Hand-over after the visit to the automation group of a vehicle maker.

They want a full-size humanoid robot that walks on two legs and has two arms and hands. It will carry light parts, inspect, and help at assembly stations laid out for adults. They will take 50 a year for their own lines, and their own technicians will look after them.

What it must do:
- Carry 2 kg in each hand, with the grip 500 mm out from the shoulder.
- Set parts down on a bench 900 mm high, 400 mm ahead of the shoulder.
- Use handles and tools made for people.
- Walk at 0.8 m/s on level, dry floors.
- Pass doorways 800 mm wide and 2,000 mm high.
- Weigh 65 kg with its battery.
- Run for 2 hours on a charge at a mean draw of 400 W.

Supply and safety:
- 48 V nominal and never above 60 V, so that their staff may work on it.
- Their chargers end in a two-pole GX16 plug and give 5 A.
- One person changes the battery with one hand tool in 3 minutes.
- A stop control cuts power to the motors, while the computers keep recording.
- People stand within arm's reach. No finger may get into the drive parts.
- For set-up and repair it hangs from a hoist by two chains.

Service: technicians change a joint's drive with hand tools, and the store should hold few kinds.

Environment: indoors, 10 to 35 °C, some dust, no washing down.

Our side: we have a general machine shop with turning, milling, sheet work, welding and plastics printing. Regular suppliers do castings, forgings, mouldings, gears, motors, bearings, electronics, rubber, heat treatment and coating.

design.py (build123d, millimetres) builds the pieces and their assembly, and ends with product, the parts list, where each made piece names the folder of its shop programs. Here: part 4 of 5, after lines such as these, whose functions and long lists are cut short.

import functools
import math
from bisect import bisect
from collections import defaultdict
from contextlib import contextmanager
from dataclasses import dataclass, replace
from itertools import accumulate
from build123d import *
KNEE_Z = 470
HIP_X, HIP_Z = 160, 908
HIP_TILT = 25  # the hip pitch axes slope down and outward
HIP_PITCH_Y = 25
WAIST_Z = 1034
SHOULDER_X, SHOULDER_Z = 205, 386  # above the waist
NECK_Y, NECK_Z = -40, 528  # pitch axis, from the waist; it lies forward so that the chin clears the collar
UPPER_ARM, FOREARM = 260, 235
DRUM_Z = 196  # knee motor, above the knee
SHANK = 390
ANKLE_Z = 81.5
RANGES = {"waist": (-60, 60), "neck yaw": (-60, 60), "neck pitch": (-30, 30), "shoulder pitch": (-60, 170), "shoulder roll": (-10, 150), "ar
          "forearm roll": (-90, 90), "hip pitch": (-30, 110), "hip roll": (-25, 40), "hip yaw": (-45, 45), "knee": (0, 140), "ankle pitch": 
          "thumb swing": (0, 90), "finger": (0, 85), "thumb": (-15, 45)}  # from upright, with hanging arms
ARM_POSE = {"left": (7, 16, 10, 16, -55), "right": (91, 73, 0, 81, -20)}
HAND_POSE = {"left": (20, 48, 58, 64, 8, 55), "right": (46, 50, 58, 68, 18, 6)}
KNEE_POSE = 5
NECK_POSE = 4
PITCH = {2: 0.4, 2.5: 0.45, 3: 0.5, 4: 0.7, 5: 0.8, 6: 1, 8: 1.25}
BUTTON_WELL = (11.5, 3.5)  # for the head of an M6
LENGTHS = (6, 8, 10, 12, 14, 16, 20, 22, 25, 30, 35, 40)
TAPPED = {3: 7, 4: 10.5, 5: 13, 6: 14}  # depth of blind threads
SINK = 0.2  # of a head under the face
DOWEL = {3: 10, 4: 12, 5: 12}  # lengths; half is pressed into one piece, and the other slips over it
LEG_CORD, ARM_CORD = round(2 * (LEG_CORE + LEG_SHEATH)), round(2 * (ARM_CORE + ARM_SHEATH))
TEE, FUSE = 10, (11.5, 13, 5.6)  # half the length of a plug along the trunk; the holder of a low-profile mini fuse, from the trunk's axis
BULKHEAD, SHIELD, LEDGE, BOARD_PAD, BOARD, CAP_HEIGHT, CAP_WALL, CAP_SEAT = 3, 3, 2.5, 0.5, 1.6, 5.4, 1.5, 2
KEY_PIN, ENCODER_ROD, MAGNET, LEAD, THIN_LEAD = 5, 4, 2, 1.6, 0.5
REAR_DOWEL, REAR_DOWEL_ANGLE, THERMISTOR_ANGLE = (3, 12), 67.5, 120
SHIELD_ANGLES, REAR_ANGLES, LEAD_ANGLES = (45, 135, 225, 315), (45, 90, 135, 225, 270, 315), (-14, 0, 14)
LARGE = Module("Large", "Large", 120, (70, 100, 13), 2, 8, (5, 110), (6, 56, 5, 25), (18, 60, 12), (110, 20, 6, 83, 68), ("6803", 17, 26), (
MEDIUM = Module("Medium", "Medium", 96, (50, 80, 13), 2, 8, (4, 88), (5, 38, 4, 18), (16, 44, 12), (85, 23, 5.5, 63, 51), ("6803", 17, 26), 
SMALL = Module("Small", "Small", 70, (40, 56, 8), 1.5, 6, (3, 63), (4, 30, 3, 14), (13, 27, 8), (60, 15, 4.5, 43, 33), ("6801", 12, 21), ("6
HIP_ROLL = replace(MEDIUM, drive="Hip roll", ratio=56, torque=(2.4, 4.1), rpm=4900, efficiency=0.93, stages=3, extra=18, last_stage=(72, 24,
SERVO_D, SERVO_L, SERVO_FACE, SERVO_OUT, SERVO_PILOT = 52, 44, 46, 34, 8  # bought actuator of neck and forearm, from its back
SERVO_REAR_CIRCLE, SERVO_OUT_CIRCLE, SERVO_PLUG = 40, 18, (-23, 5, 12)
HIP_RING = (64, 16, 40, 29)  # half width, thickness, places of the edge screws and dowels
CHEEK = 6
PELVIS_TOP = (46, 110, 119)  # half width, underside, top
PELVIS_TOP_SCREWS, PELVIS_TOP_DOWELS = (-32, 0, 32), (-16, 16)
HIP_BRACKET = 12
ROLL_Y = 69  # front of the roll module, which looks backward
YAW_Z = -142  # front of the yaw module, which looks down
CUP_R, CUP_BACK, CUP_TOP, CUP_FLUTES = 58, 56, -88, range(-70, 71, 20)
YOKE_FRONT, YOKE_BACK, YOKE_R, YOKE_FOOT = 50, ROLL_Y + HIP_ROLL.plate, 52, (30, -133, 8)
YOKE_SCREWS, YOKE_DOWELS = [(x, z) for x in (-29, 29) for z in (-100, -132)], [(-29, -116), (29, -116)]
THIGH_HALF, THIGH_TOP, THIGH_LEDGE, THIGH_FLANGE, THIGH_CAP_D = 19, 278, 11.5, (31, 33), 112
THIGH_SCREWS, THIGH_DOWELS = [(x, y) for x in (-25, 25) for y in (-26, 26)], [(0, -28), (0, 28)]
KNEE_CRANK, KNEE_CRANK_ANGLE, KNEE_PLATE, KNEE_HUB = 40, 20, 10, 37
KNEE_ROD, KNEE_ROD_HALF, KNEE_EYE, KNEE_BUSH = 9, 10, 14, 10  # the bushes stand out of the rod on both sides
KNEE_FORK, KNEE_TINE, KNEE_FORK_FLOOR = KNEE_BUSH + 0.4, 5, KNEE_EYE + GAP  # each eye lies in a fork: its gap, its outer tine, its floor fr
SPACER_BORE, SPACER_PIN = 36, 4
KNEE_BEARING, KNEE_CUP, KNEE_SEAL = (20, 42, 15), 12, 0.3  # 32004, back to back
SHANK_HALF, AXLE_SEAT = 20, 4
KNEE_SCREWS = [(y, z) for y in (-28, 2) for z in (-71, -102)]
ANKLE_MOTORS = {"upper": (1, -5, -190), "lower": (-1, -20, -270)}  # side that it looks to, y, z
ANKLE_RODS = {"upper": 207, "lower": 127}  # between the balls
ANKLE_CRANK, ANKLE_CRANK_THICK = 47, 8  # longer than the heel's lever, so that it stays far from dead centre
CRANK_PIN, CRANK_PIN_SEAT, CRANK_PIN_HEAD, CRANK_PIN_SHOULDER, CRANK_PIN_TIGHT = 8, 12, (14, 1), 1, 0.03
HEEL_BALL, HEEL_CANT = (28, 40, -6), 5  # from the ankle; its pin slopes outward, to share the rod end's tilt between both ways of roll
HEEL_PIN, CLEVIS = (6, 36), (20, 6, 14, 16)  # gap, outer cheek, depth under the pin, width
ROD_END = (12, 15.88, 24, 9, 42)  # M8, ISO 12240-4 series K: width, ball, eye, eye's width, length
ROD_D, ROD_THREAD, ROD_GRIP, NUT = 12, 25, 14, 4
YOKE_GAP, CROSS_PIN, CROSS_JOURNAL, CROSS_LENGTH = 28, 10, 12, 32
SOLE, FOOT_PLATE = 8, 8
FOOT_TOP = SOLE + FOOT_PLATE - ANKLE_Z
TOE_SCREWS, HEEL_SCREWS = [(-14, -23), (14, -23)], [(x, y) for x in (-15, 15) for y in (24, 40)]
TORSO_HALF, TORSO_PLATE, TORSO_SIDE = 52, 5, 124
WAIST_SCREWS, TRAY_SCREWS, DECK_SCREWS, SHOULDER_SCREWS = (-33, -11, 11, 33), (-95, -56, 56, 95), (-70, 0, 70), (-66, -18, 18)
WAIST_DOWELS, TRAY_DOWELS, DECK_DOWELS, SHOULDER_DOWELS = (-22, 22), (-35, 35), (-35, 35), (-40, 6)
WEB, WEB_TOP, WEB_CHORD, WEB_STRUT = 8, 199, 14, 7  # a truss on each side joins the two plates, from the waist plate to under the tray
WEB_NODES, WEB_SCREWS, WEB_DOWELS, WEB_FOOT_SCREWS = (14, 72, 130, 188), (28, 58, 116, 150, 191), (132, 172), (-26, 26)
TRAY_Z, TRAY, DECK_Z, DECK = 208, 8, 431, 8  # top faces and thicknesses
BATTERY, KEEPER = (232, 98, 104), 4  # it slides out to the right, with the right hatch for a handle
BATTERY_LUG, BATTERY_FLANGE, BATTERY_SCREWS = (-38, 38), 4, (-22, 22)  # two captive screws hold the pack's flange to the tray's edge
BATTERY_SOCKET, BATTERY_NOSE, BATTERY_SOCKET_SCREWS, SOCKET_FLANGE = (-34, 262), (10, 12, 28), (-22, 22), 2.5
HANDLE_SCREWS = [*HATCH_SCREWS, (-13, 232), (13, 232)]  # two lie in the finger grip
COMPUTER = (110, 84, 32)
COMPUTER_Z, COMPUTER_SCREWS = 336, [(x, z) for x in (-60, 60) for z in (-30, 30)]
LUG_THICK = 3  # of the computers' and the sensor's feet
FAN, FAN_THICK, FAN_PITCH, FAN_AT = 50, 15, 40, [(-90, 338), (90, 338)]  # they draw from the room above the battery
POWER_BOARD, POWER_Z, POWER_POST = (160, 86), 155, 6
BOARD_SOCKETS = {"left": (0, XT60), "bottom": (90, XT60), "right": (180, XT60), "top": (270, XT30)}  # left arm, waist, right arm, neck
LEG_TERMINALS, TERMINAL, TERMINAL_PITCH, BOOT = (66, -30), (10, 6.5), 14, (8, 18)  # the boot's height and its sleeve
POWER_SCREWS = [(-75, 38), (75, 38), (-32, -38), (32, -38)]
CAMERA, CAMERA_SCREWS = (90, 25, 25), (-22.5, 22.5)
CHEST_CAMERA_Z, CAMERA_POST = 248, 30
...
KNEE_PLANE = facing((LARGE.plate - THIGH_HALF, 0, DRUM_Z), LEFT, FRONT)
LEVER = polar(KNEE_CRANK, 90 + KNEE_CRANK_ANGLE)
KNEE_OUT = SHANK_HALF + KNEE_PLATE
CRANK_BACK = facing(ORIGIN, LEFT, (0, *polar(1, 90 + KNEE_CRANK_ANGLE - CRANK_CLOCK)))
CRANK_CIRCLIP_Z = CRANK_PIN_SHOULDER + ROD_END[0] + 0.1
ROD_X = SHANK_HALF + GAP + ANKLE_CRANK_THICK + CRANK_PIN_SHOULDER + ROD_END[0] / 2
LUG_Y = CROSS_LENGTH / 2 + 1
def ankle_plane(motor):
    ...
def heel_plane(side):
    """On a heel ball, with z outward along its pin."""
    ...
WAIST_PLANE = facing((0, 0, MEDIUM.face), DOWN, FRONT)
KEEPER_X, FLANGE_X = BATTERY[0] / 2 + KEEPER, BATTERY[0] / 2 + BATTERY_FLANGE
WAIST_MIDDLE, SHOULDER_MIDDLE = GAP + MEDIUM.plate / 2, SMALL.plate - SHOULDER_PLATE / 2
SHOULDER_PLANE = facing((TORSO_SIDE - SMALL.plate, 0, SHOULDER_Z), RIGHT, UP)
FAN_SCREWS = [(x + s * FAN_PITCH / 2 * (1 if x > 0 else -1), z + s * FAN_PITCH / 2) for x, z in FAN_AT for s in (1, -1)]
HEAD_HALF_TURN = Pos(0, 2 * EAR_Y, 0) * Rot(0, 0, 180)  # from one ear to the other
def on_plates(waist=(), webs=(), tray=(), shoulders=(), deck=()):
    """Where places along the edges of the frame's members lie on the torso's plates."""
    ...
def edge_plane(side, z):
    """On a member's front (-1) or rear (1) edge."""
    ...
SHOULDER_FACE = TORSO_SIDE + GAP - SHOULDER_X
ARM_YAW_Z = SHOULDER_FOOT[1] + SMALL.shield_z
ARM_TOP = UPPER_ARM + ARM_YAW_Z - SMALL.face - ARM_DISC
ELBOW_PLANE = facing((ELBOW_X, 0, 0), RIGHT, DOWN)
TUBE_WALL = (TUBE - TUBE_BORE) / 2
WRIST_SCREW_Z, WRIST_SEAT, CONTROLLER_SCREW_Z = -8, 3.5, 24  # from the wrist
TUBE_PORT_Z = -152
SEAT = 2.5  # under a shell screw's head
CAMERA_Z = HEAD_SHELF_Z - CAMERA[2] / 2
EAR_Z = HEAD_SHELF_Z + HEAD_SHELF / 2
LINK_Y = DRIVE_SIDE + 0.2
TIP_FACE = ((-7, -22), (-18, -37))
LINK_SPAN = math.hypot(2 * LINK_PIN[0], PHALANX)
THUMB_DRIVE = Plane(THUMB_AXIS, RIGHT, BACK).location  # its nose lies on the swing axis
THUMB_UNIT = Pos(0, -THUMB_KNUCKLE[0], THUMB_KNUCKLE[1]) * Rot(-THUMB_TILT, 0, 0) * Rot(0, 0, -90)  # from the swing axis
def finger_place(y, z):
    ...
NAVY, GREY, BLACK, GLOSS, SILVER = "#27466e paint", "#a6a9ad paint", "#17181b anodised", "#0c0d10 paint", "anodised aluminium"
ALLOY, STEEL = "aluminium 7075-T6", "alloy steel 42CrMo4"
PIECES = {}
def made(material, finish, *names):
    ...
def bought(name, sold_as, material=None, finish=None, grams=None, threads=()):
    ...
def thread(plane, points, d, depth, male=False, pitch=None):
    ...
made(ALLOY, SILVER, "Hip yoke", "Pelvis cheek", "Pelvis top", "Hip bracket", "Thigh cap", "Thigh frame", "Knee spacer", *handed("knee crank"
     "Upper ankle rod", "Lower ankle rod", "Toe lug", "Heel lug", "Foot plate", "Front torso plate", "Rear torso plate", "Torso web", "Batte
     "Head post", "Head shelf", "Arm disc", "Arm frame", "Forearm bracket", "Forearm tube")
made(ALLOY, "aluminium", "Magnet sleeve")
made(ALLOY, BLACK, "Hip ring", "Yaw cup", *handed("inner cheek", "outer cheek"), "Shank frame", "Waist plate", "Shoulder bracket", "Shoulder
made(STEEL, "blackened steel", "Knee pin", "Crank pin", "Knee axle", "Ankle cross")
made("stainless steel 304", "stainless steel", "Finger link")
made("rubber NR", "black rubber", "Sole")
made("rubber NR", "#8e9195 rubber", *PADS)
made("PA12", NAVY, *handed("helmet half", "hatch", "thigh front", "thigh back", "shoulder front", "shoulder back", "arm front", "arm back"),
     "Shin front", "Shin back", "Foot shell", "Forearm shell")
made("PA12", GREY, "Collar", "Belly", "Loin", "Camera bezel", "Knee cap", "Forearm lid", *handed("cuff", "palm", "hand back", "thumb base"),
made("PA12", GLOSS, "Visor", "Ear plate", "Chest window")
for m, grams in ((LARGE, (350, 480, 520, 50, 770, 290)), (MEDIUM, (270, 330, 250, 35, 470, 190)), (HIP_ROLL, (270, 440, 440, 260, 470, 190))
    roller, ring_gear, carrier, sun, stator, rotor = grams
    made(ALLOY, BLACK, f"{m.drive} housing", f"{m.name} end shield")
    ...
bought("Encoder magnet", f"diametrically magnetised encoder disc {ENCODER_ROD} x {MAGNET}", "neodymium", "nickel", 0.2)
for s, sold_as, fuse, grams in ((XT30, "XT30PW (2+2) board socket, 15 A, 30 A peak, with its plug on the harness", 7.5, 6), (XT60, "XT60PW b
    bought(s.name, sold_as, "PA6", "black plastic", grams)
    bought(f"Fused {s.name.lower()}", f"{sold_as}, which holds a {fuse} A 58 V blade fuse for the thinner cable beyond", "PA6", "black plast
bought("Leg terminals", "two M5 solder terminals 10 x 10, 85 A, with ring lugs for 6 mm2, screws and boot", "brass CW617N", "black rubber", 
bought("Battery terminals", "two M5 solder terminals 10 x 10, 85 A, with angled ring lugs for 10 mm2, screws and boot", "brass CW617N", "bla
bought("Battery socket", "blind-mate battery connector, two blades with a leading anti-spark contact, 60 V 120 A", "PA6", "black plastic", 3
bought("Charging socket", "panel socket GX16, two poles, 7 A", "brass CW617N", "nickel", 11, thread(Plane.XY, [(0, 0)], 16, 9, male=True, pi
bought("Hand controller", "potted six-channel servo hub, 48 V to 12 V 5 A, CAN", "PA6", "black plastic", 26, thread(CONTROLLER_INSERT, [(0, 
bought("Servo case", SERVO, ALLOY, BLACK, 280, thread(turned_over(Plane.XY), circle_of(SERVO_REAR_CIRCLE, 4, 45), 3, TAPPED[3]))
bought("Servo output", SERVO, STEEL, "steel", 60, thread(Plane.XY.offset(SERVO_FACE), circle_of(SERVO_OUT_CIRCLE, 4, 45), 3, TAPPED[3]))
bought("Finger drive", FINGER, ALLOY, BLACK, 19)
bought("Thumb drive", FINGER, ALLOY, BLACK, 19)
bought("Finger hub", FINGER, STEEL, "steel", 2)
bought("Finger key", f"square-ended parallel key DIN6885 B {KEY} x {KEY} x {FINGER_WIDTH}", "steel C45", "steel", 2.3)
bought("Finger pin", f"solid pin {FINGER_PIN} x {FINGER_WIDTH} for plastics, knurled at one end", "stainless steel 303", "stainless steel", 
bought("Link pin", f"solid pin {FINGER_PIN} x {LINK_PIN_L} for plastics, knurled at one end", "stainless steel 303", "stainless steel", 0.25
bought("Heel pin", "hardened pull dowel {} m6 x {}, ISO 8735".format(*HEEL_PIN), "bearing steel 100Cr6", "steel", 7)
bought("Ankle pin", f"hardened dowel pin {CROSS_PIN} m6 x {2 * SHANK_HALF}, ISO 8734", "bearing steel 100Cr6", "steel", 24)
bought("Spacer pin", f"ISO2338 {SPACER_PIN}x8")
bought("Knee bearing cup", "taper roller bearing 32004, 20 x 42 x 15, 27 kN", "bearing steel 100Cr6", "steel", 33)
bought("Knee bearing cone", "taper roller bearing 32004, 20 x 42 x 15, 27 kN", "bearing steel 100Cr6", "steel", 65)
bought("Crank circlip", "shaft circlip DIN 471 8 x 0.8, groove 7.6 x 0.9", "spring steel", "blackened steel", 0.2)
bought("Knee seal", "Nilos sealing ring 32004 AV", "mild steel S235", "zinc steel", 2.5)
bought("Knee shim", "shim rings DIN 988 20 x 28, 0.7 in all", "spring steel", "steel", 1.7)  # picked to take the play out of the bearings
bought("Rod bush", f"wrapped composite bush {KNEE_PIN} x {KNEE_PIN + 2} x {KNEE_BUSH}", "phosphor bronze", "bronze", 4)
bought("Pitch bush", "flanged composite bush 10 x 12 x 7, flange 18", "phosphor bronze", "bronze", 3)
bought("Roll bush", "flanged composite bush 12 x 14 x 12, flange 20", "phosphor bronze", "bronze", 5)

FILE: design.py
bought("Grommet", f"slit push-in cable grommet {GROMMET - 2} x {GROMMET} x {SMALL.plate}", "rubber NR", "black rubber", 0.3)
for cord, grams in ((ARM_CORD, 1.7), (LEG_CORD, 4)):
    bought(f"Cord bushing {cord}", "hinged snap-in cord grip for a {} mm cord, in a {} hole with flats at {}".format(cord, *BUSHINGS[cord]), "PA6", "black plastic", grams)
for *_, cord in CLIPS.values():
    bought(f"Cable clip {cord}", f"nylon P-clip {cord} mm, 10 wide, M4, black", "PA6", "black plastic", round(0.35 + 0.05 * cord, 2))
    PIECES[f"Cable clip {cord}"]["flexible"] = True
bought("Rod end eye", "rod end M8, male, right-hand, bore 8, 10 kN", STEEL, "zinc steel", 21.7, thread(turned_over(Plane.XY, -ROD_END[4]), [(0, 0)], 8, ROD_THREAD, male=True))
bought("Rod end ball", "rod end M8, male, right-hand, bore 8, 10 kN", "bearing steel 100Cr6", "steel", 10)

bought("Rod end spacer", "high-misalignment spacer for a rod end, 8 to 6", "stainless steel 303", "stainless steel", 2)
bought("Lock nut", "ISO4035 M8")
bought("Battery", "lithium-ion pack 13S 48 V 19 Ah, 120 A peak, in a flanged aluminium case, with protection board, fuse, thermistor and blind-mate contacts", ALLOY, BLACK, 4600,
       thread(facing((-BATTERY[0] / 2, 0, 0), LEFT), [(z, y) for y, z in HANDLE_SCREWS], 3, 8))  # the threads are blind, in its end plate
bought("Computer", "fanless embedded computer 12 V 20 W with six CAN FD ports and wireless", ALLOY, BLACK, 450)
bought("Depth camera", "stereo depth camera, USB 5 V 2 W", ALLOY, "#15171a paint", 72,
       thread(facing((0, CAMERA[1], 0), BACK), [(0, x) for x in CAMERA_SCREWS], 3, CAMERA_THREAD) + thread(Plane.XY.offset(CAMERA[2] / 2), [(x, CAMERA[1] / 2) for x in CAMERA_SCREWS], 3, CAMERA_THREAD))
bought("Fan", "fan 50 x 15, 12 V 1.5 W", "PBT-GF30", "black plastic", 26)
bought("Inertial sensor", "inertial measuring unit, USB 5 V", ALLOY, BLACK, 15)
bought("Stop button", "emergency stop switch 16 mm, 2 NC, 60 V 3 A", "PA6", "#c0281e plastic", 22, thread(Plane.XY, [(0, 0)], 16, 12, male=True, pitch=1))
bought("Power button", "panel push button 16 mm, latching, flush, 3 A", "stainless steel 304", "stainless steel", 16, thread(Plane.XY, [(0, 0)], 16, 15, male=True, pitch=1))
bought("Panel nut", "panel nut M16 x 1", "PA6", "black plastic", 1, thread(Plane.XY, [(0, 0)], 16, 4, pitch=1))
bought("Eye bolt", "lifting eye bolt DIN 580 M8", "steel C45", "zinc steel", 50, thread(Plane.XY, [(0, 0)], 8, 13, male=True))
bought("Board post", f"spacer sleeve 3.2 x 6 x {POWER_POST}", ALLOY, "aluminium", 0.3)
bought("Camera post", f"hexagon standoff M3 x {CAMERA_POST}, male-female, aluminium", ALLOY, "aluminium", 2.2,
       thread(Plane.XY.offset(CAMERA_POST + POST_THREAD), [(0, 0)], 3, POST_THREAD, male=True) + thread(turned_over(Plane.XY), [(0, 0)], 3, POST_THREAD))
made("FR4", "green", "Power board")


# ================================================================ Placing, joining and ordering
PLACES, BODIES = defaultdict(list), defaultdict(list)
JOINS, JOINTS, LOOPS, COUPLES, DRIVES, TOOLS, CABLES, ORDER = [], [], [], [], [], [], [], []
BENCHES = [ORDER]
LINKS, SOCKETS, TEES, POSE = {}, {}, {}, {}


def located(place):
    return place.location if isinstance(place, Plane) else place


def mirrored(place, flip):
    """Where a piece that is symmetric across its own flip axis lies on the right, if it lies at place on the left."""
    plane, across = Plane(place), lambda v: Vector(-v.X, v.Y, v.Z)
    return Plane(across(plane.origin), across(plane.x_dir) * (-1 if flip == "x" else 1), across(plane.z_dir) * (-1 if flip == "z" else 1)).location


@contextmanager
def aside(name):
    """What is put together in here is a group."""
    BENCHES.append([])
    yield "@" + name
    ORDER.append({"group": name, "steps": BENCHES.pop()})


def join(first, second, how):
    JOINS.append([first, second, how])


def meet(a, reach_a, b, reach_b, near):
    """The point of a plane that lies at those distances from a and from b."""
    a, b = Vector(*a), Vector(*b)
    span, way = (b - a).length, (b - a).normalized()
    along = (reach_a ** 2 - reach_b ** 2 + span ** 2) / (2 * span)
    return min((a + way * along + Vector(-way.Y, way.X) * s * math.sqrt(reach_a ** 2 - along ** 2) for s in (1, -1)), key=lambda p: (p - Vector(*near)).length)


def heading(v):
    return math.degrees(math.atan2(v.Y, v.X))


@dataclass
class Link:
    """A body and a frame on it. On the right, the frame is the left one's, and all that is placed in it gets mirrored."""
    body: str
    frame: Location
    right: bool = False

    def place(self, local=Location(), flip="y"):
        place = self.frame * located(local)
        return mirrored(place, flip) if self.right else place

    def point(self, at):
        return self.place(Pos(at)).position

    def way(self, way):
        return self.point(way) - self.point(ORIGIN)

    def seat(self, local=Location(), flip="y"):
        """A frame for what is the same on both sides."""
        return Link(self.body, self.place(local, flip))

    def hand(self, name):
        return f"{'Right' if self.right else 'Left'} {name}"

    def add(self, piece, local=Location(), flip="y"):
        PLACES[piece].append(self.place(local, flip))
        BODIES[self.body].append(f"{piece}-{len(PLACES[piece])}")
        return BODIES[self.body][-1]

    def step(self, copies, way=None, travel=0, then=None):
        """They come from way; with then, they first come from there."""
        step = {"put": copies if isinstance(copies, list) else [copies]}
        if then:
            step["path"] = [self.way(way) * travel, self.way(then)]
        elif way:
            step.update({"from": self.way(way), "travel": travel})
        BENCHES[-1].append(step)

    def put(self, piece, way=None, travel=0, local=Location(), flip="y", then=None):
        copy = self.add(piece, local, flip)
        self.step(copy, way, travel, then)
        return copy

    def screws(self, plane, points, d, grip, room, kind="ISO4762", clear=30, then=None):
        """The heads bear on plane; the screws pass grip and may go room into their thread."""
        length = max(n for n in LENGTHS if n <= grip + room + 1e-6)
        piece = f"{'Cap' if kind == 'ISO4762' else 'Button'} screw M{d}x{length}"
        bought(piece, f"{kind} M{d}x{length}")
        self.step([self.add(piece, plane.location * Pos(*p)) for p in points], plane.z_dir, length + clear, then)

    def sunk_screws(self, plane, points, d, thick, room):
        self.screws(plane.offset(-d - SINK), points, d, thick - d - SINK, room)

    def tapping_screw(self, plane, length, d=2.2, clear=1, then=None):
        bought(f"Tapping screw {d}x{length}", f"TAPPING {d}x{length}")
        self.put(f"Tapping screw {d}x{length}", plane.z_dir, length + clear, plane, then=then)

    def dowels(self, plane, points, d, into, length=None):
        """Pressed into the copy whose face is plane."""
        piece = f"Dowel {d}x{length or DOWEL[d]}"
        bought(piece, f"hardened dowel pin {d} m6 x {length or DOWEL[d]}, steel, ISO 8734", "bearing steel 100Cr6", "steel", round(0.006 * d * d * (length or DOWEL[d]), 1))
        pins = [self.add(piece, plane.location * Pos(*p, -DOWEL[d] / 2)) for p in points]
        self.step(pins, plane.z_dir, DOWEL[d])
        for pin in pins:
            join(pin, into, "press")

    def clip(self, name, room=None):
        """Without room for a screw in metal, it is screwed to a shell."""
        at, out, toward, cord = CLIPS[name]
        plane = facing(at, out, toward)
        self.put(f"Cable clip {cord}", out, 5, plane.location * Pos(-CLIP[3] - cord / 2, 0, 0))
        if room:
            self.screws(plane.offset(CLIP[2]), [(0, 0)], 4, CLIP[2], room, "ISO7380")
        else:
            self.tapping_screw(plane.offset(CLIP[2]), 9.5, 3.5)

    def socket(self, name, socket, board, fused=False):
        SOCKETS[name], TEES[name] = self, socket
        join(self.put(f"Fused {socket.name.lower()}" if fused else socket.name, UP, 10), board, "solder")

    def shell(self, piece, fixings, way, travel, flip="y", then=None, room=None):
        copy = self.put(piece, way, travel, flip=flip)
        self.shell_screws(fixings, then, room)
        self.cord_bushings(fixings, copy)
        return copy

    def cord_bushings(self, fixings, shell):
        for gland, (name, _, out, cord, _) in GLANDS.items():
            if name == fixings:
                for link in [self] if "shoulder" in name else [on_side(self, side) for side in SIDES]:
                    join(link.put(f"Cord bushing {cord}", out, 15, gland_plane(gland)), shell, "snap")

    def shell_screws(self, fixings, then=None, room=None):
        for at, way in FIXINGS[fixings]:
            self.screws(facing(at, way).offset(SEAT), [(0, 0)], 3, SEAT, room or blind(3), "ISO7380", 50 if then else 30, then)

    def seam_screws(self, name):
        for at in SEAM_SCREWS[name]:
            self.tapping_screw(facing(at, LEFT).offset(TAB_SCREW[0]), TAB_SCREW[1], clear=20, then=(0, -150, 0))

    def hinge(self, name, body, at, axis, pose=0, span=None):
        """The link that turns on this one, with its frame on the joint."""
        JOINTS.append({"name": name, "type": "hinge", "on": self.body, "moves": body, "at": self.point(at), "axis": self.way(axis) * (-1 if self.right else 1)})
        POSE[name] = pose
        if span:
            JOINTS[-1]["range"] = [round(end - pose, 1) for end in span]
        LINKS[body] = Link(body, self.frame * Location(at, axis, pose), self.right)
        return LINKS[body]

    def axis(self, side, name, body, at, axis, pose=0):
        return self.hinge(f"{side} {name}".strip(), f"{side} {body}".strip(), at, axis, pose, RANGES[name])


def blind(d):
    """How far a screw may go into a blind thread."""
    return TAPPED[d] - 3 * PITCH[d]


# ================================================================ Drives
def joint_module(m, name, case, out, drives=None, by_back=False, fused=False):
    """Builds a module aside. case and out are frames on its front, on the two bodies of the joint name."""
    joint = next(j for j in JOINTS if j["name"] == name)
    sense = round(joint["axis"].dot(case.way(UP))) * (1 if joint["on"] == case.body else -1)
    spindle = case.hinge(f"{name} rotor", f"{name} rotor", ORIGIN, UP)
    board, rear, further = turned_over(Plane.XY, m.board_z), -m.cap_z, Pos(0, 0, -m.extra)

    def ball_bearing(size, z, travel):
        rings = [link.add(f"Bearing {size[0]} {ring} ring", Pos(0, 0, z)) for link, ring in ((case, "outer"), (spindle, "inner"))]
        case.step(rings, DOWN, travel)
        return rings

    with aside(f"{name} rotor") as wound:
        hub = spindle.put(f"{m.name} rotor hub", local=further)
        rotor = spindle.put(f"{m.drive} rotor", DOWN, rear)
        ball_outer, ball_inner = ball_bearing(m.ball, m.ball_z, 20)
    with aside(f"{name} module") as module:
        housing = case.put(f"{m.drive} housing")
        ring, carrier, sun = case.add(f"{m.drive} ring gear"), out.add(f"{m.drive} planet carrier"), spindle.add(f"{m.drive} sun shaft")
        case.step([ring, carrier, sun], UP, rear)
        nose_outer, nose_inner = ball_bearing(m.nose_ball, m.nose_z, 30)
        outer, inner = case.add(f"{m.name} outer roller ring"), out.add(f"{m.name} inner roller ring")
        case.step([outer, inner], UP, 30)
        flange = out.put(f"{m.name} output flange", UP, 25)
        case.step(wound, DOWN, rear)
        stator = case.put(f"{m.drive} stator", DOWN, rear)
        if by_back:
            case.dowels(turned_over(Plane.XY, m.rear_z), [polar(m.rear_circle / 2, -REAR_DOWEL_ANGLE)], REAR_DOWEL[0], housing, REAR_DOWEL[1])
        else:
            case.dowels(Plane.XY, [(m.mount[1] / 2, 0)], m.mount[0], housing)
        shield = case.put(f"{m.name} end shield", DOWN, 20, further)
        if not by_back:
            case.screws(turned_over(Plane.XY, m.shield_z), [polar(m.rear_circle / 2, a) for a in SHIELD_ANGLES], 3, SHIELD, blind(3))
        ring_magnet = spindle.put(f"Ring magnet {m.ball[1]}", DOWN, 10, Pos(0, 0, m.track_z))
        rod = out.put(f"{m.drive} encoder rod", DOWN, rear, Pos(0, 0, m.magnet_z + MAGNET))
        sleeve, magnet = (out.put(piece, DOWN, 10, Pos(0, 0, m.magnet_z)) for piece in ("Magnet sleeve", "Encoder magnet"))
        case.put(f"Board pad {m.board}", DOWN, 10, Pos(0, 0, m.board_z))
        driver = case.put(f"Driver board {m.board}", DOWN, 10, board)
        case.seat(board.location * Pos(-m.board / 2, 0, BOARD)).socket(name, m.socket, driver, fused)
        case.put(f"Driver cap {m.board}", DOWN, 15, board)
        case.screws(board.offset(BOARD + CAP_SEAT), m.board_screws, 2.5, BOARD_PAD + BOARD + CAP_SEAT, 6)
    for pair in ((housing, outer), (carrier, inner), (flange, inner), (hub, ball_inner), (sun, nose_inner)):
        join(*pair, "press")
    for pair in ((ring, housing), (stator, housing), (rotor, hub), (hub, sun), (ring, nose_outer), (shield, ball_outer), (ring_magnet, hub), (rod, carrier), (sleeve, rod), (magnet, sleeve)):
        join(*pair, "glue")
    COUPLES.append({"follows": spindle.body, "drive": name, "ratio": sense * m.ratio, "between": [sun, carrier], "unit": True})
    rated, peak = (math.floor(round(t * m.ratio * m.efficiency, 3)) for t in m.torque)
    DRIVES.append({"joint": name, "by": [stator, rotor], "rated": rated, "peak": peak, "speed": 6 * m.rpm // m.ratio, **(drives or {})})
    return module


def mount(m, case, module):
    """The module goes into the link that carries it."""
    case.step(module, DOWN, 45)
    case.sunk_screws(Plane.XY.offset(m.plate), circle_of(m.mount[1]), m.mount[0], m.plate, 2.5 * m.mount[0] + 1 - 3 * PITCH[m.mount[0]])


def bolt_output(m, out, thick, sunk=True):
    """Through the driven link and the flange into the carrier."""
    screw, circle = m.out[:2]
    head = m.face + thick - sunk * (screw + SINK)
    out.screws(Plane.XY.offset(head), circle_of(circle), screw, head - m.carrier_z, m.thread - 0.5)


def servo(name, case, out):
    parts = [case.add("Servo case"), out.add("Servo output")]
    DRIVES.append({"joint": name, "by": parts, "rated": 5, "peak": 15, "speed": 600})
    SOCKETS[name] = case
    return parts


def bolt_servo(case, grip):
    case.screws(turned_over(Plane.XY, -grip), circle_of(SERVO_REAR_CIRCLE, 4, 45), 3, grip, TAPPED[3] - 0.5)


def bolt_servo_output(out, grip, clear=30):
    out.screws(Plane.XY.offset(SERVO_FACE + grip), circle_of(SERVO_OUT_CIRCLE, 4, 45), 3, grip, TAPPED[3] - 0.5, clear=clear)


# ================================================================ Trunk
SIDES = ("left", "right")
pelvis = LINKS["pelvis"] = Link("pelvis", Pos(0, 0, ANKLE_Z + SHANK * math.cos(math.radians(KNEE_POSE)) + HIP_Z - KNEE_Z))
BODIES["pelvis"] = []
torso = pelvis.axis("", "waist", "torso", (0, 0, WAIST_Z - HIP_Z), UP)


def on_side(link, side):
    return Link(link.body, link.frame, side == "right")


def edge_dowels(link, member, places, z, sides=(-1,)):
    for side in sides:
        link.dowels(edge_plane(side, z), [(x, 0) for x in places], 4, member)


def build_pelvis():
    case, out = torso.seat(WAIST_PLANE), pelvis.seat(Pos(0, 0, WAIST_Z - HIP_Z) * WAIST_PLANE.location)
    module = joint_module(MEDIUM, "waist", case, out)
    edge_dowels(torso, torso.put("Waist plate"), WAIST_DOWELS, WAIST_MIDDLE, (1, -1))
    mount(MEDIUM, case, module)
    top = pelvis.put("Pelvis top", DOWN, 20)
    bolt_output(MEDIUM, out, WAIST_Z - HIP_Z - PELVIS_TOP[1])
    front, back = facing((0, PELVIS_FRONT, 0), FRONT, RIGHT), facing((0, PELVIS_BACK, 0), BACK, LEFT)
    top_screws = [(x, PELVIS_TOP_MIDDLE) for x in PELVIS_TOP_SCREWS]
    for face in (front, back):
        pelvis.dowels(face.offset(-CHEEK), [(x, PELVIS_TOP_MIDDLE) for x in PELVIS_TOP_DOWELS], 4, top)
    pelvis.put("Pelvis cheek", FRONT, 30, Pos(0, PELVIS_FRONT, 0))
    pelvis.screws(front, top_screws, 4, CHEEK, blind(4))
    for side in SIDES:
        half = on_side(pelvis, side)
        bracket = half.axis(side, "hip pitch", "hip bracket", (HIP_X, HIP_PITCH_Y, 0), -PITCH_WAY)
        case = half.seat(PITCH_PLANE)
        module = joint_module(LARGE, f"{side} hip pitch", case, bracket.seat(Pos(-HIP_X, -HIP_PITCH_Y, 0) * PITCH_PLANE.location))
        with aside(f"{side} hip ring") as ring:
            plate = case.put("Hip ring")
            for s in (1, -1):
                case.dowels(facing((s * HIP_RING[0], 0, RING_MIDDLE), (s, 0, 0)), [(0, -HIP_RING[3]), (0, HIP_RING[3])], 5, plate)
            mount(LARGE, case, module)
        pelvis.step(ring, BACK, 140)
    pelvis.screws(front, CHEEK_SCREWS, 6, CHEEK, blind(6))
    pelvis.put("Pelvis cheek", BACK, 30, Pos(0, PELVIS_BACK, 0) * Rot(0, 0, 180))
    pelvis.screws(back, top_screws, 4, CHEEK, blind(4))
    pelvis.screws(back, CHEEK_SCREWS, 6, CHEEK, blind(6))
    pelvis.shell("Pelvis front", "pelvis front", FRONT, 120)
    pelvis.shell("Pelvis back", "pelvis back", BACK, 120)


def build_torso():
    edge = TORSO_HALF + TORSO_PLATE
    front, back = facing((0, -edge, 0), FRONT, RIGHT), facing((0, edge, 0), BACK, LEFT)
    with aside("front plate") as plate:
        torso.put("Front torso plate", local=Pos(0, -edge, 0))
        with aside("chest camera") as camera:
            torso.put("Depth camera", local=Pos(0, -edge - CAMERA_POST - CAMERA[1], CHEST_CAMERA_Z))
            torso.step([torso.add("Camera post", front.location * Pos(x, CHEST_CAMERA_Z)) for x in CAMERA_SCREWS], BACK, 10)
        torso.step(camera, FRONT, 10)
        torso.screws(facing((0, -TORSO_HALF, 0), BACK, LEFT), [(x, CHEST_CAMERA_Z) for x in CAMERA_SCREWS], 3, TORSO_PLATE, POST_THREAD - 0.5, "ISO7380")
    torso.step(plate, FRONT, 60)
    torso.screws(front, on_plates(WAIST_SCREWS), 4, TORSO_PLATE, blind(4))
    for side, s in zip(SIDES, (1, -1)):
        web = torso.seat(facing((s * (TORSO_HALF + WEB / 2) + WEB / 2, 0, 0), LEFT, UP))
        with aside(f"{side} web") as group:
            edge_dowels(web, web.put("Torso web"), WEB_DOWELS, WEB / 2)
        torso.step(group, BACK, 120)
        torso.screws(front, [p for p in on_plates(webs=WEB_SCREWS) if s * p[0] > 0], 4, TORSO_PLATE, blind(4))
        torso.screws(facing((s * (TORSO_HALF + WEB), 0, WAIST_MIDDLE), (s, 0, 0)), [(0, y) for y in WEB_FOOT_SCREWS], 4, WEB, blind(4))
    with aside("tray") as group:
        edge_dowels(torso, torso.put("Battery tray"), TRAY_DOWELS, TRAY_Z - TRAY / 2)
    torso.step(group, BACK, 120)
    torso.screws(front, on_plates(tray=TRAY_SCREWS), 4, TORSO_PLATE, blind(4))
    for side, s in zip(SIDES, (1, -1)):
        half = on_side(torso, side)
        bracket = half.axis(side, "shoulder pitch", "shoulder bracket", (SHOULDER_X, 0, SHOULDER_Z), LEFT, ARM_POSE[side][0])
        case = half.seat(SHOULDER_PLANE)
        module = joint_module(SMALL, f"{side} shoulder pitch", case, bracket.seat(Pos(-SHOULDER_X, 0, -SHOULDER_Z) * SHOULDER_PLANE.location))
        with aside(f"{side} shoulder plate") as plate:
            edge_dowels(case, case.put("Shoulder plate"), SHOULDER_DOWELS, SHOULDER_MIDDLE, (1, -1))
            mount(SMALL, case, module)
        torso.step(plate, BACK, 120)
        torso.screws(front, [p for p in on_plates(shoulders=SHOULDER_SCREWS) if s * p[0] > 0], 4, TORSO_PLATE, blind(4))
    neck = torso.axis("", "neck yaw", "neck", (0, 0, NECK_Z), UP, NECK_POSE)
    case = torso.seat(facing((0, 0, DECK_Z), UP, BACK))
    with aside("neck deck") as deck:
        edge_dowels(torso, torso.put("Neck deck"), DECK_DOWELS, DECK_Z - DECK / 2)
        case.step(servo("neck yaw", case, neck.seat(Pos(0, 0, DECK_Z - NECK_Z))), UP, 10)
        bolt_servo(case, DECK)
    torso.step(deck, BACK, 120)
    torso.screws(front, on_plates(deck=DECK_SCREWS), 4, TORSO_PLATE, blind(4))
    torso.put("Rear torso plate", BACK, 30, Pos(0, TORSO_HALF, 0))
    torso.screws(back, on_plates(WAIST_SCREWS, (), TRAY_SCREWS, SHOULDER_SCREWS, DECK_SCREWS), 4, TORSO_PLATE, blind(4))
    torso.screws(back, on_plates(webs=WEB_SCREWS), 4, TORSO_PLATE, blind(4), "ISO7380")  # low heads, under the power board
    for face in (front, back):
        torso.put("Computer", face.z_dir, 20, face.location * Pos(0, COMPUTER_Z))
        torso.screws(face.offset(LUG_THICK), [(x, COMPUTER_Z + z) for x, z in COMPUTER_SCREWS], 3, LUG_THICK, TORSO_PLATE)
    torso.put("Inertial sensor", FRONT, 20, front.location * Pos(0, SENSOR_Z))
    torso.screws(front.offset(LUG_THICK), [(x, SENSOR_Z) for x in SENSOR_SCREWS], 3, LUG_THICK, TORSO_PLATE)
    torso.step([torso.add("Fan", back.location * Pos(*p)) for p in FAN_AT], BACK, 20)
    torso.screws(back.offset(FAN_THICK), FAN_SCREWS, 3, FAN_THICK, TORSO_PLATE)
    posts = [(x, POWER_Z + z) for x, z in POWER_SCREWS]
    torso.step([torso.add("Board post", back.location * Pos(*p)) for p in posts], BACK, 20)
    board = torso.seat(back.location * Pos(0, POWER_Z, POWER_POST))
    with aside("power board") as group:
        bare = board.put("Power board")
        for side, (turn, socket) in BOARD_SOCKETS.items():
            board.seat(Rot(0, 0, turn) * Pos(-POWER_BOARD[turn // 90 % 2] / 2, 0, BOARD)).socket(side, socket, bare)
        for s in (1, -1):
            join(board.put("Leg terminals", UP, 10, Pos(s * LEG_TERMINALS[0], LEG_TERMINALS[1], BOARD)), bare, "solder")
        join(board.put("Battery terminals", DOWN, 10, Rot(0, 0, 90) * turned_over(Plane.XY).location), bare, "solder")
    board.step(group, UP, 40)
    torso.screws(back.offset(POWER_POST + BOARD), posts, 3, POWER_POST + BOARD, TORSO_PLATE)
    keeper = facing((KEEPER_X, 0, 0), RIGHT)
    torso.put("Battery keeper", RIGHT, 20, Pos(BATTERY[0] / 2, 0, 0))
    torso.screws(keeper, [(TRAY_Z - TRAY / 2, y) for y in BATTERY_LUG], 4, KEEPER, blind(4))
    torso.put("Battery socket", RIGHT, 20)
    torso.screws(keeper.offset(SOCKET_FLANGE), [(BATTERY_SOCKET[1] + v, -BATTERY_SOCKET[0]) for v in BATTERY_SOCKET_SCREWS], 3, SOCKET_FLANGE, KEEPER)
    torso.shell("Collar", "collar", UP, 100)
    belly = torso.shell("Belly", "belly", FRONT, 140)
    torso.shell("Loin", "loin", Vector(0, 5, 1).normalized(), 140)  # slanting down, over the pelvis's cable spouts
    join(torso.put("Chest window", FRONT, 20), belly, "glue")
    with aside("chest shell") as shell:
        chest = torso.put("Chest")
        torso.put("Stop button", FRONT, 40, facing(CHEST_STOP_AT, FRONT))
        torso.put("Panel nut", BACK, 40, facing(CHEST_STOP_AT, FRONT).offset(-PANEL))
    torso.step(shell, FRONT, 140)
    torso.shell_screws("chest")
    torso.cord_bushings("chest", chest)
    with aside("back shell") as shell:
        torso.put("Back")
        for button, at in (("Stop button", (0, STOP_Y, STOP_Z)), ("Power button", SWITCH_AT), ("Charging socket", CHARGE_AT)):
            torso.put(button, BACK, 40, facing(at, BACK))
            torso.put("Panel nut", FRONT, 40, facing(at, BACK).offset(-PANEL))
    torso.step(shell, BACK, 140)
    torso.shell_screws("back")
    torso.step([torso.add("Eye bolt", Pos(*p, DECK_Z)) for p in EYES], UP, 40)
    torso.shell("Left hatch", "hatch", RIGHT, 40, room=KEEPER)
    torso.put("Battery", LEFT, 290)
    torso.screws(facing((-FLANGE_X, 0, TRAY_Z - TRAY / 2), LEFT), [(0, y) for y in BATTERY_SCREWS], 4, BATTERY_FLANGE, blind(4))
    on_side(torso, "right").shell("Right hatch", "handle", RIGHT, 40)
    return neck


def build_head(neck):
    head = LINKS["head"] = neck.axis("", "neck pitch", "head", (0, NECK_Y, 0), RIGHT).seat(Pos(0, -NECK_Y, 0))
    neck.put("Neck bracket", UP, 60)
    bolt_servo_output(neck.seat(Pos(0, 0, DECK_Z - NECK_Z)), NECK_FOOT)
    back = facing((SERVO_L / 2, NECK_Y, 0), LEFT, FRONT)
    case, out = head.seat(back), neck.seat(back)
    with aside("head frame") as frame:
        head.put("Head post")
        case.step(servo("neck pitch", case, out), UP, 10)
        bolt_servo(case, HEAD_POST - 3 - SINK)
        head.put("Head shelf", UP, 10)
        top = Plane.XY.offset(HEAD_SHELF_Z + HEAD_SHELF)
        head.screws(top, [((SERVO_L + HEAD_POST) / 2, y) for y in HEAD_SCREWS], 4, HEAD_SHELF, blind(4))
        head.put("Depth camera", DOWN, 10, Pos(0, HEAD_CAMERA_Y, CAMERA_Z))
        head.screws(top, [(x, HEAD_CAMERA_Y + CAMERA[1] / 2) for x in CAMERA_SCREWS], 3, HEAD_SHELF, 5.5)
    head.step(frame, RIGHT, 60)
    bolt_servo_output(out, NECK_FOOT)
    for side in SIDES:
        half = on_side(head, side)
        turn = Location() if side == "left" else HEAD_HALF_TURN
        head.put(half.hand("helmet half"), (1 if side == "left" else -1, 0, 0), 110, Rot(0, 0, 180 * (side == "right")))
        ear = head.seat(turn)
        ear.put("Ear plate", RIGHT, 20)
        ear.screws(facing((HEAD_SHELF_HALF + EAR_GRIP, EAR_Y, EAR_Z), RIGHT), [(0, at[1] - EAR_Y) for at, _ in FIXINGS["helmet"]], 3, EAR_GRIP, blind(3), "ISO7380")
    with aside("face") as face:
        join(head.put("Visor"), head.put("Camera bezel", FRONT, 40), "glue")
    head.step(face, FRONT, 200)
    head.shell_screws("visor")


# ================================================================ Legs
def build_hip(side):
    bracket = LINKS[f"{side} hip bracket"]
    tilted = Pos(0, -HIP_PITCH_Y, 0) * Rot(0, HIP_TILT, 0)
    bracket.put("Hip bracket", PITCH_WAY, 40, tilted, "z")
    bolt_output(LARGE, bracket.seat(Pos(-HIP_X, -HIP_PITCH_Y, 0) * PITCH_PLANE.location), HIP_BRACKET)
    hip = bracket.axis(side, "hip roll", "hip", (0, -HIP_PITCH_Y, 0), FRONT)
    thigh = hip.axis(side, "hip yaw", "thigh", (0, 0, KNEE_Z - HIP_Z), UP)
    roll, yaw = facing((0, ROLL_Y, 0), BACK), facing((0, 0, YAW_Z), DOWN, FRONT)
    roll_case, roll_out = hip.seat(roll), bracket.seat(tilted * roll.location)
    yaw_case, yaw_out = hip.seat(yaw), thigh.seat(Pos(0, 0, HIP_Z - KNEE_Z) * facing((0, 0, YAW_Z), DOWN).location)
    roll_module, yaw_module = joint_module(HIP_ROLL, f"{side} hip roll", roll_case, roll_out), joint_module(MEDIUM, f"{side} hip yaw", yaw_case, yaw_out)
    with aside(f"{side} hip") as group:
        cup = hip.put("Yaw cup", flip="x")
        hip.dowels(facing((0, CUP_BACK, 0), BACK, LEFT), YOKE_DOWELS, 5, cup)
        mount(MEDIUM, yaw_case, yaw_module)
        hip.put("Hip yoke", BACK, 60, flip="x")
        hip.sunk_screws(facing((0, YOKE_BACK, 0), BACK, LEFT), YOKE_SCREWS, 6, YOKE_BACK - CUP_BACK, blind(6))
        mount(HIP_ROLL, roll_case, roll_module)
        hip.clip("hip", 6)
        hip.clip("flank", 6)
    hip.step(group, FRONT, 200)
    bolt_output(HIP_ROLL, roll_out, HIP_BRACKET)
    hip.shell("Hip cover", "hip", FRONT, 120, "x")
    thigh.put("Thigh cap", DOWN, 20, Pos(0, 0, THIGH_FACE))
    bolt_output(MEDIUM, yaw_out, THIGH_FACE - THIGH_TOP)
    return thigh


def build_ankle_drive(side, motor, shank, foot):
    """A module, its crank, and the rod from there to the heel."""
    x, y, z = ANKLE_MOTORS[motor]
    heel, span = (Pos(0, 0, -SHANK) * Rot(-KNEE_POSE, 0, 0) * heel_plane(x).location).position, ANKLE_RODS[motor]
    pin = meet((y, z), ANKLE_CRANK, (heel.Y, heel.Z), math.sqrt(span ** 2 - (ROD_X - HEEL_BALL[0]) ** 2), (y + ANKLE_CRANK, z))
    top = Vector(x * ROD_X, pin.X, pin.Y)
    crank = shank.hinge(f"{side} {motor} crank", f"{side} {motor} crank", (0, y, z), RIGHT, heading(pin - Vector(y, z)))
    case, out = shank.seat(ankle_plane(motor)), crank.seat(facing((x * (SHANK_HALF - SMALL.plate), 0, 0), (x, 0, 0), BACK))
    joint, other = ("ankle pitch", "ankle roll")[::x]
    mount(SMALL, case, joint_module(SMALL, f"{side} {motor} crank", case, out, {"joint": f"{side} {joint}", "with": f"{side} {other}"}))
    journal, clevis = out.seat(Pos(ANKLE_CRANK, 0, SMALL.face + ANKLE_CRANK_THICK)), foot.seat(heel_plane(x))
    with aside(f"{side} {motor} pinned crank") as pinned:
        plate, stud = out.put("Ankle crank", local=Pos(0, 0, SMALL.face)), journal.put("Crank pin", DOWN, 30)
    join(plate, stud, "press")
    out.step(pinned, UP, 10)
    bolt_output(SMALL, out, ANKLE_CRANK_THICK)
    rod = Link(f"{side} {motor} rod", shank.place(Plane((top + heel) / 2, RIGHT, top - heel)))
    JOINTS.append({"name": rod.body, "type": "ball", "on": crank.body, "moves": rod.body, "at": shank.point(top), "axis": rod.way(UP)})
    LOOPS.append({"between": [rod.body, foot.body], "at": shank.point(heel), "type": "ball"})
    with aside(rod.body) as group:
        rod.put(f"{motor.title()} ankle rod")
        for turn, ball in ((0, journal.seat(Pos(0, 0, CRANK_PIN_SHOULDER + ROD_END[0] / 2))), (180, clevis)):
            end = rod.seat(Rot(turn, 0, 0) * Pos(0, 0, span / 2))
            end.put("Lock nut", UP, 10, Pos(0, 0, ROD_GRIP - ROD_END[4]))
            end.step([end.add("Rod end eye", Rot(0, 0, 90)), ball.add("Rod end ball", Rot(90, 0, 0))], UP, 20)
        for turn in (0, 180):
            clevis.seat(Rot(turn, 0, 0)).put("Rod end spacer", UP, 10)
    shank.step(group, (x, 0, 0), 30)
    join(journal.put("Crank circlip", UP, 6, Pos(0, 0, CRANK_CIRCLIP_Z)), stud, "snap")
    return clevis


def build_shank(side, shank):
    """Below the knee the two legs are alike."""
    cross = shank.axis(side, "ankle pitch", "ankle cross", (0, 0, -SHANK), RIGHT, -KNEE_POSE)
    foot = cross.axis(side, "ankle roll", "foot", ORIGIN, BACK)
    underside = facing((0, 0, FOOT_TOP - FOOT_PLATE), DOWN)
    with aside(f"{side} foot") as shoe:
        plate = foot.put("Foot plate")
        foot.shell("Foot shell", "foot", UP, 50)
    lugs, blocks = {}, {}
    for name, s in (("Toe lug", -1), ("Heel lug", 1)):
        with aside(f"{side} {name.lower()}") as lugs[s]:
            blocks[name] = foot.put(name)
            join(blocks[name], foot.put("Roll bush", (0, -s, 0), 15, facing((0, s * LUG_Y, 0), (0, -s, 0))), "press")
    with aside(f"{side} shank") as group:
        frame = shank.put("Shank frame")
        for s in (1, -1):
            join(shank.put("Pitch bush", (-s, 0, 0), 8, facing((s * YOKE_GAP / 2, 0, -SHANK), (-s, 0, 0)), then=(0, 0, -30)), frame, "press")
        join(cross.put("Ankle cross", DOWN, 40, Rot(90, 0, 0)), cross.put("Ankle pin", RIGHT, 45, facing((-SHANK_HALF, 0, 0), RIGHT)), "press")
        clevises = [build_ankle_drive(side, motor, shank, foot) for motor in ANKLE_MOTORS]
        for s, lug in lugs.items():
            foot.step(lug, (0, s, 0), 40)
        for clevis in clevises:
            join(clevis.put("Heel pin", UP, 40, Pos(0, 0, CLEVIS[0] / 2 + CLEVIS[1] - HEEL_PIN[1])), blocks["Heel lug"], "press")
        foot.step(shoe, DOWN, 60)
        foot.screws(underside.offset(-BUTTON_WELL[1]), [(x, -y) for x, y in TOE_SCREWS + HEEL_SCREWS], 6, FOOT_PLATE - BUTTON_WELL[1], blind(6), "ISO7380")
        join(foot.put("Sole", DOWN, 10, Pos(0, 0, -ANKLE_Z)), plate, "glue")
    return group

def build_leg(side):
    thigh = build_hip(side)
    knee = thigh.axis(side, "knee", "shank", ORIGIN, RIGHT, KNEE_POSE)
    crank = thigh.hinge(f"{side} knee crank", f"{side} knee crank", (0, 0, DRUM_Z), RIGHT, KNEE_POSE)
    rod = crank.hinge(f"{side} knee rod", f"{side} knee rod", (-KNEE_OUT - KNEE_FORK / 2, *LEVER), RIGHT, -KNEE_POSE)
    LOOPS.append({"between": [rod.body, knee.body], "at": rod.point((0, 0, -DRUM_Z)), "axis": RIGHT})
    with aside(f"{side} thigh frame") as pinned:
        frame = thigh.put("Thigh frame")
        thigh.dowels(Plane.XY.offset(THIGH_TOP), THIGH_DOWELS, 5, frame)
    thigh.step(pinned, DOWN, 20)
    thigh.screws(facing((0, 0, THIGH_TOP - THIGH_LEDGE), DOWN), THIGH_SCREWS, 6, THIGH_LEDGE, THIGH_FACE - THIGH_TOP)
    case, out = thigh.seat(KNEE_PLANE), crank.seat(CRANK_BACK.offset(-KNEE_PLANE.origin.X))
    mount(LARGE, case, joint_module(LARGE, f"{side} knee crank", case, out, {"joint": f"{side} knee"}, fused=True))
    forks = {crank.body: crank.put(crank.hand("knee crank"), LEFT, 20, Pos(-SHANK_HALF, 0, 0))}
    bolt_output(LARGE, out, KNEE_PLATE)
    thigh.put("Knee spacer", RIGHT, 40, facing(ORIGIN, RIGHT, DOWN))
    join(thigh.put("Spacer pin", DOWN, 15, facing((0, 0, -SPACER_BORE / 2), DOWN)), frame, "press")
    for s in (1, -1):
        place = facing((s * THIGH_HALF, 0, 0), (-s, 0, 0))
        outer, inner = thigh.add("Knee bearing cup", place), knee.add("Knee bearing cone", place)
        thigh.step([outer, inner], (s, 0, 0), 20)
        join(outer, frame, "press")
    knee.put("Knee axle", RIGHT, 60, facing(ORIGIN, RIGHT))
    LINKS[f"{side} knee"], shank = knee, knee.seat(flip="x")
    LINKS[knee.body] = shank
    group = build_shank(side, shank)
    for s, name, shift in ((-1, "inner cheek", -KNEE_OUT), (1, "outer cheek", SHANK_HALF)):
        outside = facing((s * KNEE_OUT, 0, 0), (s, 0, 0))
        knee.put("Knee seal", (s, 0, 0), 10, facing((s * THIGH_HALF, 0, 0), (-s, 0, 0)))
        knee.put("Knee shim", (s, 0, 0), 10, facing((s * (THIGH_HALF + KNEE_SEAL), 0, 0), (s, 0, 0)))
        cheek = knee.put(knee.hand(name), (s, 0, 0), 20, Pos(shift, 0, 0))
        knee.screws(outside.offset(-BUTTON_WELL[1]), [(0, 0)], 6, KNEE_PLATE - BUTTON_WELL[1] - AXLE_SEAT, blind(6), "ISO7380")
        if s < 0:
            forks[knee.body] = cheek
            knee.step(group, DOWN, 100)
        knee.sunk_screws(outside, [(z, -s * y) for y, z in KNEE_SCREWS], 6, KNEE_PLATE, blind(6))
    eyes = rod.seat(facing((KNEE_ROD / 2, 0, 0), LEFT, DOWN))
    with aside(rod.body) as bushed:
        bar = eyes.put("Knee rod")
        for x in (0, DRUM_Z):
            join(eyes.put("Rod bush", DOWN, 15, Pos(x, 0, (KNEE_ROD - KNEE_BUSH) / 2)), bar, "press")
    knee.step(bushed, DOWN, 105, (0, 90, 0))  # laid into the cheek's fork from behind, and pushed up into the crank's
    for link in (crank, knee):
        join(link.put("Knee pin", LEFT, 30, facing((-KNEE_OUT, *LEVER), LEFT)), forks[link.body], "press")
    thigh.clip("thigh", blind(4))
    knee.clip("shank", KNEE_PLATE)
    shank.shell("Shin front", "shin front", FRONT, 100)
    shank.shell("Shin back", "shin back", BACK, 100)
    front = thigh.shell(thigh.hand("thigh front"), "thigh front", FRONT, 140, then=(0, -150, 0))
    thigh.shell(thigh.hand("thigh back"), "thigh back", BACK, 100, then=(0, 150, 0))
    thigh.seam_screws("thigh front")
    thigh.clip("drum")
    for s in (1, -1):
        join(thigh.put("Knee cap", (s, 0, 0), 10, facing((s * KNEE_CAP_X, 0, 0), (s, 0, 0))), front, "glue")


# ================================================================ Arms and hands
def finger_drive(name, case, hub, piece="Finger drive"):
    parts = [case.add(piece), hub.add("Finger hub")]
    case.step(parts)
    DRIVES.append({"joint": name, "by": parts, "rated": 0.5, "peak": 1.2, "speed": 120})


def build_finger(name, base, pose, span):
    """base is a frame on the knuckle. A crossed link bends the tip as the phalanx bends."""
    pin, fixed = Vector(*LINK_PIN), Vector(-LINK_PIN[0], LINK_PIN[1])
    middle = Vector(*polar(PHALANX, -90 - pose))
    moved = meet(fixed, LINK_SPAN, middle, pin.length, middle + pin.rotate(Axis.Z, -2 * pose))
    bone = base.hinge(name, f"{name} phalanx", ORIGIN, BACK, pose, span)
    tip = bone.hinge(f"{name} middle joint", f"{name} tip", (0, 0, -PHALANX), BACK, heading(pin) - heading(moved - middle) - pose)
    link = base.hinge(f"{name} link", f"{name} link", (fixed.X, LINK_Y + LINK_THICK / 2, fixed.Y), BACK, -heading(moved - fixed))
    LOOPS.append({"between": [link.body, tip.body], "at": link.point((LINK_SPAN, 0, 0)), "axis": base.way(BACK)})
    with aside(name) as finger:
        finger_drive(name, base, bone)
        link.put("Finger link", BACK, 5, facing((0, -LINK_THICK / 2, 0), BACK, RIGHT))
        end = tip.put("Fingertip", FRONT, 20)
        join(end, tip.put("Link pin", BACK, 15, facing((pin.X, LINK_Y + LINK_THICK - LINK_PIN_L, pin.Y), BACK)), "press")
        phalanx = bone.put("Phalanx", RIGHT, 30)
        join(bone.put("Finger key", FRONT, 20), phalanx, "glue")
        join(bone.put("Finger pin", FRONT, 20, facing((0, -FINGER_WIDTH / 2, -PHALANX), BACK)), phalanx, "press")
        root, point = (Vector(x, 0, z) for x, z in TIP_FACE)
        out = Vector(BACK).cross(point - root).normalized()
        join(tip.put("Tip pad", out, 3, Plane(root + (point - root) * 0.47, point - root, out)), end, "glue")
        join(bone.put("Phalanx pad", LEFT, 3, facing((0.5 - FINGER_HALF, -1, -PHALANX / 2), LEFT)), phalanx, "glue")
    return finger


def hold_drive(base, group, way=RIGHT, travel=25):
    base.step(group, way, travel)
    base.tapping_screw(facing((DRIVE_HALF, 0, FINGER_DRIVE_SCREW), RIGHT), 19)


def build_hand(side, wrist):
    *fingers, thumb, swing = HAND_POSE[side]
    with aside(f"{side} hand") as hand:
        join(wrist.put(wrist.hand("palm")), wrist.put("Palm pad", LEFT, 5, facing(PALM_PAD, LEFT)), "glue")
        for (name, knuckle), pose in zip(KNUCKLES.items(), fingers):
            base = wrist.seat(finger_place(*knuckle))
            hold_drive(base, build_finger(f"{side} {name} finger", base, pose, RANGES["finger"]))
        saddle = wrist.axis(side, "thumb swing", "thumb base", THUMB_AXIS, DOWN, swing)
        case, hub = wrist.seat(THUMB_DRIVE), saddle.seat(Pos(-Vector(THUMB_AXIS)) * THUMB_DRIVE)
        with aside(f"{side} thumb base") as group:
            finger_drive(f"{side} thumb swing", case, hub, "Thumb drive")
            join(saddle.put(saddle.hand("thumb base"), FRONT, 30), hub.put("Finger key", FRONT, 20), "glue")
        hold_drive(case, group, DOWN, 60)
        base = saddle.seat(THUMB_UNIT)
        hold_drive(base, build_finger(f"{side} thumb", base, thumb, RANGES["thumb"]))
        wrist.put(wrist.hand("hand back"), RIGHT, 30)
        for p in PALM_SCREWS:
            wrist.tapping_screw(facing((PALM_SPLIT + 3, *p), RIGHT), 9.5)
    wrist.step(hand, DOWN, 30)
    for s in (1, -1):
        wrist.screws(facing((s * (TUBE / 2 + WRIST_SEAT), 0, WRIST_SCREW_Z), (s, 0, 0)), [(0, 0)], 4, WRIST_SEAT, TUBE_WALL, "ISO7380")
    TOOLS.append({"on": f"{wrist.hand('palm')}-1", "at": wrist.point((-35, 0, -85)), "payload_kg": 2})


def build_arm(side):
    _, roll, yaw, bend, twist = ARM_POSE[side]
    bracket = LINKS[f"{side} shoulder bracket"]
    bracket.put("Shoulder bracket", RIGHT, 40, flip="z")
    bolt_output(SMALL, bracket.seat(facing((SHOULDER_FACE - SMALL.face, 0, 0), RIGHT)), sum(SHOULDER_NECK))
    shoulder = bracket.axis(side, "shoulder roll", "shoulder", ORIGIN, FRONT, roll)
    arm = shoulder.axis(side, "arm yaw", "upper arm", (0, 0, -UPPER_ARM), UP, yaw)
    elbow = arm.axis(side, "elbow", "elbow", ORIGIN, LEFT, bend)
    forearm = elbow.axis(side, "forearm roll", "forearm", ORIGIN, UP, twist)
    roll_plane = facing((0, SHOULDER_ROLL_Y, 0), BACK, DOWN)
    roll_case, roll_out = shoulder.seat(roll_plane), bracket.seat(roll_plane)
    yaw_case, yaw_out = shoulder.seat(facing((0, 0, ARM_YAW_Z), DOWN, BACK)), arm.seat(facing((0, 0, UPPER_ARM + ARM_YAW_Z), DOWN))
    roll_module, yaw_module = joint_module(SMALL, f"{side} shoulder roll", roll_case, roll_out), joint_module(SMALL, f"{side} arm yaw", yaw_case, yaw_out, by_back=True)
    with aside(f"{side} shoulder") as group:
        yoke = shoulder.put("Shoulder yoke", flip="x")
        join(shoulder.put("Grommet", BACK, 10, facing((YOKE_PORT[0], SHOULDER_BACK, YOKE_PORT[1]), BACK)), yoke, "press")
        yaw_case.step(yaw_module, UP, 20)
        foot = SHOULDER_FOOT[0] - SHOULDER_FOOT[1]
        yaw_case.screws(turned_over(Plane.XY, SMALL.shield_z - foot), [polar(SMALL.rear_circle / 2, a) for a in REAR_ANGLES], 3, foot + SHIELD, 6.5, "ISO7380")
        yaw_case.put("Bearing cap", UP, 15)
        yaw_case.sunk_screws(Plane.XY.offset(SMALL.plate), circle_of(SMALL.mount[1]), 3, SMALL.plate, blind(3))
        mount(SHOULDER_MOUNT, roll_case, roll_module)
        shoulder.shell(shoulder.hand("shoulder back"), "shoulder back", BACK, 80)
        shoulder.shell(shoulder.hand("shoulder front"), "shoulder front", FRONT, 80)
        shoulder.seam_screws("shoulder back")
    shoulder.step(group, FRONT, 100)
    bolt_output(SMALL, roll_out, SHOULDER_BOSS[1] + SHOULDER_ARM)
    with aside(f"{side} upper arm") as group:
        arm.dowels(Plane.XY.offset(ARM_TOP), ARM_DOWELS, 4, arm.put("Arm frame"))
        arm.put("Arm disc", UP, 10, Pos(0, 0, ARM_TOP + ARM_DISC))
        arm.sunk_screws(Plane.XY.offset(ARM_TOP + ARM_DISC), ARM_SCREWS, 5, ARM_DISC, blind(5))
    arm.step(group, DOWN, 20)
    bolt_output(SMALL, yaw_out, ARM_DISC, False)
    case, out = arm.seat(ELBOW_PLANE), elbow.seat(ELBOW_PLANE)
    mount(SMALL, case, joint_module(SMALL, f"{side} elbow", case, out, fused=True))
    arm.shell(arm.hand("arm front"), "arm front", FRONT, 80)
    arm.shell(arm.hand("arm back"), "arm back", BACK, 80)
    arm.seam_screws("arm back")
    back = facing((0, 0, FOREARM_FOOT[1]), DOWN, FRONT)
    sleeve = forearm.seat(Rot(0, 0, LID_ANGLE), "x")
    case, tube = elbow.seat(back), sleeve.seat(back)
    with aside(f"{side} elbow") as group:
        elbow.put("Forearm bracket")
        case.step(servo(f"{side} forearm roll", case, tube), UP, 10)
        bolt_servo(case, FOREARM_FOOT[0] - FOREARM_FOOT[1])
        elbow.clip("elbow", FOREARM_FOOT[0] - FOREARM_FOOT[1] - 0.5)
    elbow.step(group, RIGHT, 80)
    bolt_output(SMALL, out, FOREARM_CHEEK[1] - ELBOW_X - SMALL.face)
    elbow.shell(elbow.hand("cuff"), "cuff", DOWN, 170)
    with aside(f"{side} forearm") as group:
        join(sleeve.put("Forearm tube"), sleeve.put("Grommet", FRONT, 10, facing((0, -TUBE / 2, TUBE_PORT_Z), FRONT)), "press")
        sleeve.shell("Forearm shell", "forearm", UP, 130, room=TUBE_WALL)
    forearm.step(group, DOWN, 30)
    bolt_servo_output(tube, TUBE_END, FOREARM)
    sleeve.put("Hand controller", DOWN, 70, Pos(0, 0, -FOREARM), "x")
    sleeve.screws(facing((0, TUBE / 2, CONTROLLER_SCREW_Z - FOREARM), BACK), [(0, 0)], 3, TUBE_WALL, blind(3), "ISO7380")
    sleeve.shell("Forearm lid", "forearm lid", BACK, 30, room=TUBE_WALL)
    LINKS[f"{side} wrist"] = Link(forearm.body, forearm.frame * Pos(0, 0, -FOREARM), forearm.right)
    build_hand(side, LINKS[f"{side} wrist"])


def build_robot():
    build_pelvis()
    build_head(build_torso())
    for side in SIDES:
        build_leg(side)
        build_arm(side)


def copies(name, shape):
    return [place * shape for place in PLACES[name]]


# ================================================================ Harness
def plug(name, hole):
    """A cable's end in a bus socket's plug: link, place, and the way out."""
    return SOCKETS[name], (-TEES[name].reach, hole * TEE, TEES[name].level), (0, hole, 0)


def header(u, v):
    """The same on the power board."""
    return torso, (-u, BOARD_Y + BOARD, POWER_Z + v), BACK


def servo_plug(name, hole):
    return SOCKETS[name], (SERVO_PLUG[0], hole * SERVO_PLUG[1], SERVO_PLUG[2]), (0, hole, 0)


def cable(d, start, end, *runs):
    """Each run is a link and the points on it; at an Axis the cable's direction is given too."""
    stations = [(start[0], Axis(*start[1:])), *((link, at) for link, *points in runs for at in points), (end[0], Axis(*end[1:]).reverse())]
    points = [link.point(at.position if isinstance(at, Axis) else at) for link, at in stations]
    ways = [link.way(at.direction) if isinstance(at, Axis) else ((points[k] - points[k - 1]).normalized() + (points[k + 1] - points[k]).normalized()).normalized() for k, (link, at) in enumerate(stations)]
    CABLES.append({"d": d, "finish": "black rubber", "through": [[link.body, at, way] for (link, _), at, way in zip(stations, points, ways)]})


def gripped(gland, sense):
    """Both ends of a bushing, on the way out (1) or in (-1)."""
    _, at, out, cord, _ = GLANDS[gland]
    out, (high, tail) = Vector(out).normalized(), BUSHINGS[cord][-2:]
    return [Axis(Vector(at) + out * z, out * sense) for z in (-tail, high)[::sense]]


def clipped(name, way):
    """Both ends of a clip, which the cable passes that way."""
    at, out, toward, cord = CLIPS[name]
    middle = facing(at, out, toward).from_local_coords((-CLIP[3] - cord / 2, 0, cord / 2 + CLIP[0]))
    return [Axis(middle + Vector(way) * s * CLIP[1] / 2, way) for s in (-1, 1)]


def tail(link, place):
    """Where the lead leaves a finger's drive."""
    return link.seat(place), (0, 0, DRIVE_L), UP


BOARD_Y, COMPUTER_Y = TORSO_HALF + TORSO_PLATE + POWER_POST, TORSO_HALF + TORSO_PLATE + 14
COMPUTER_LOW, COMPUTER_HIGH = COMPUTER_Z - COMPUTER[1] / 2, COMPUTER_Z + COMPUTER[1] / 2
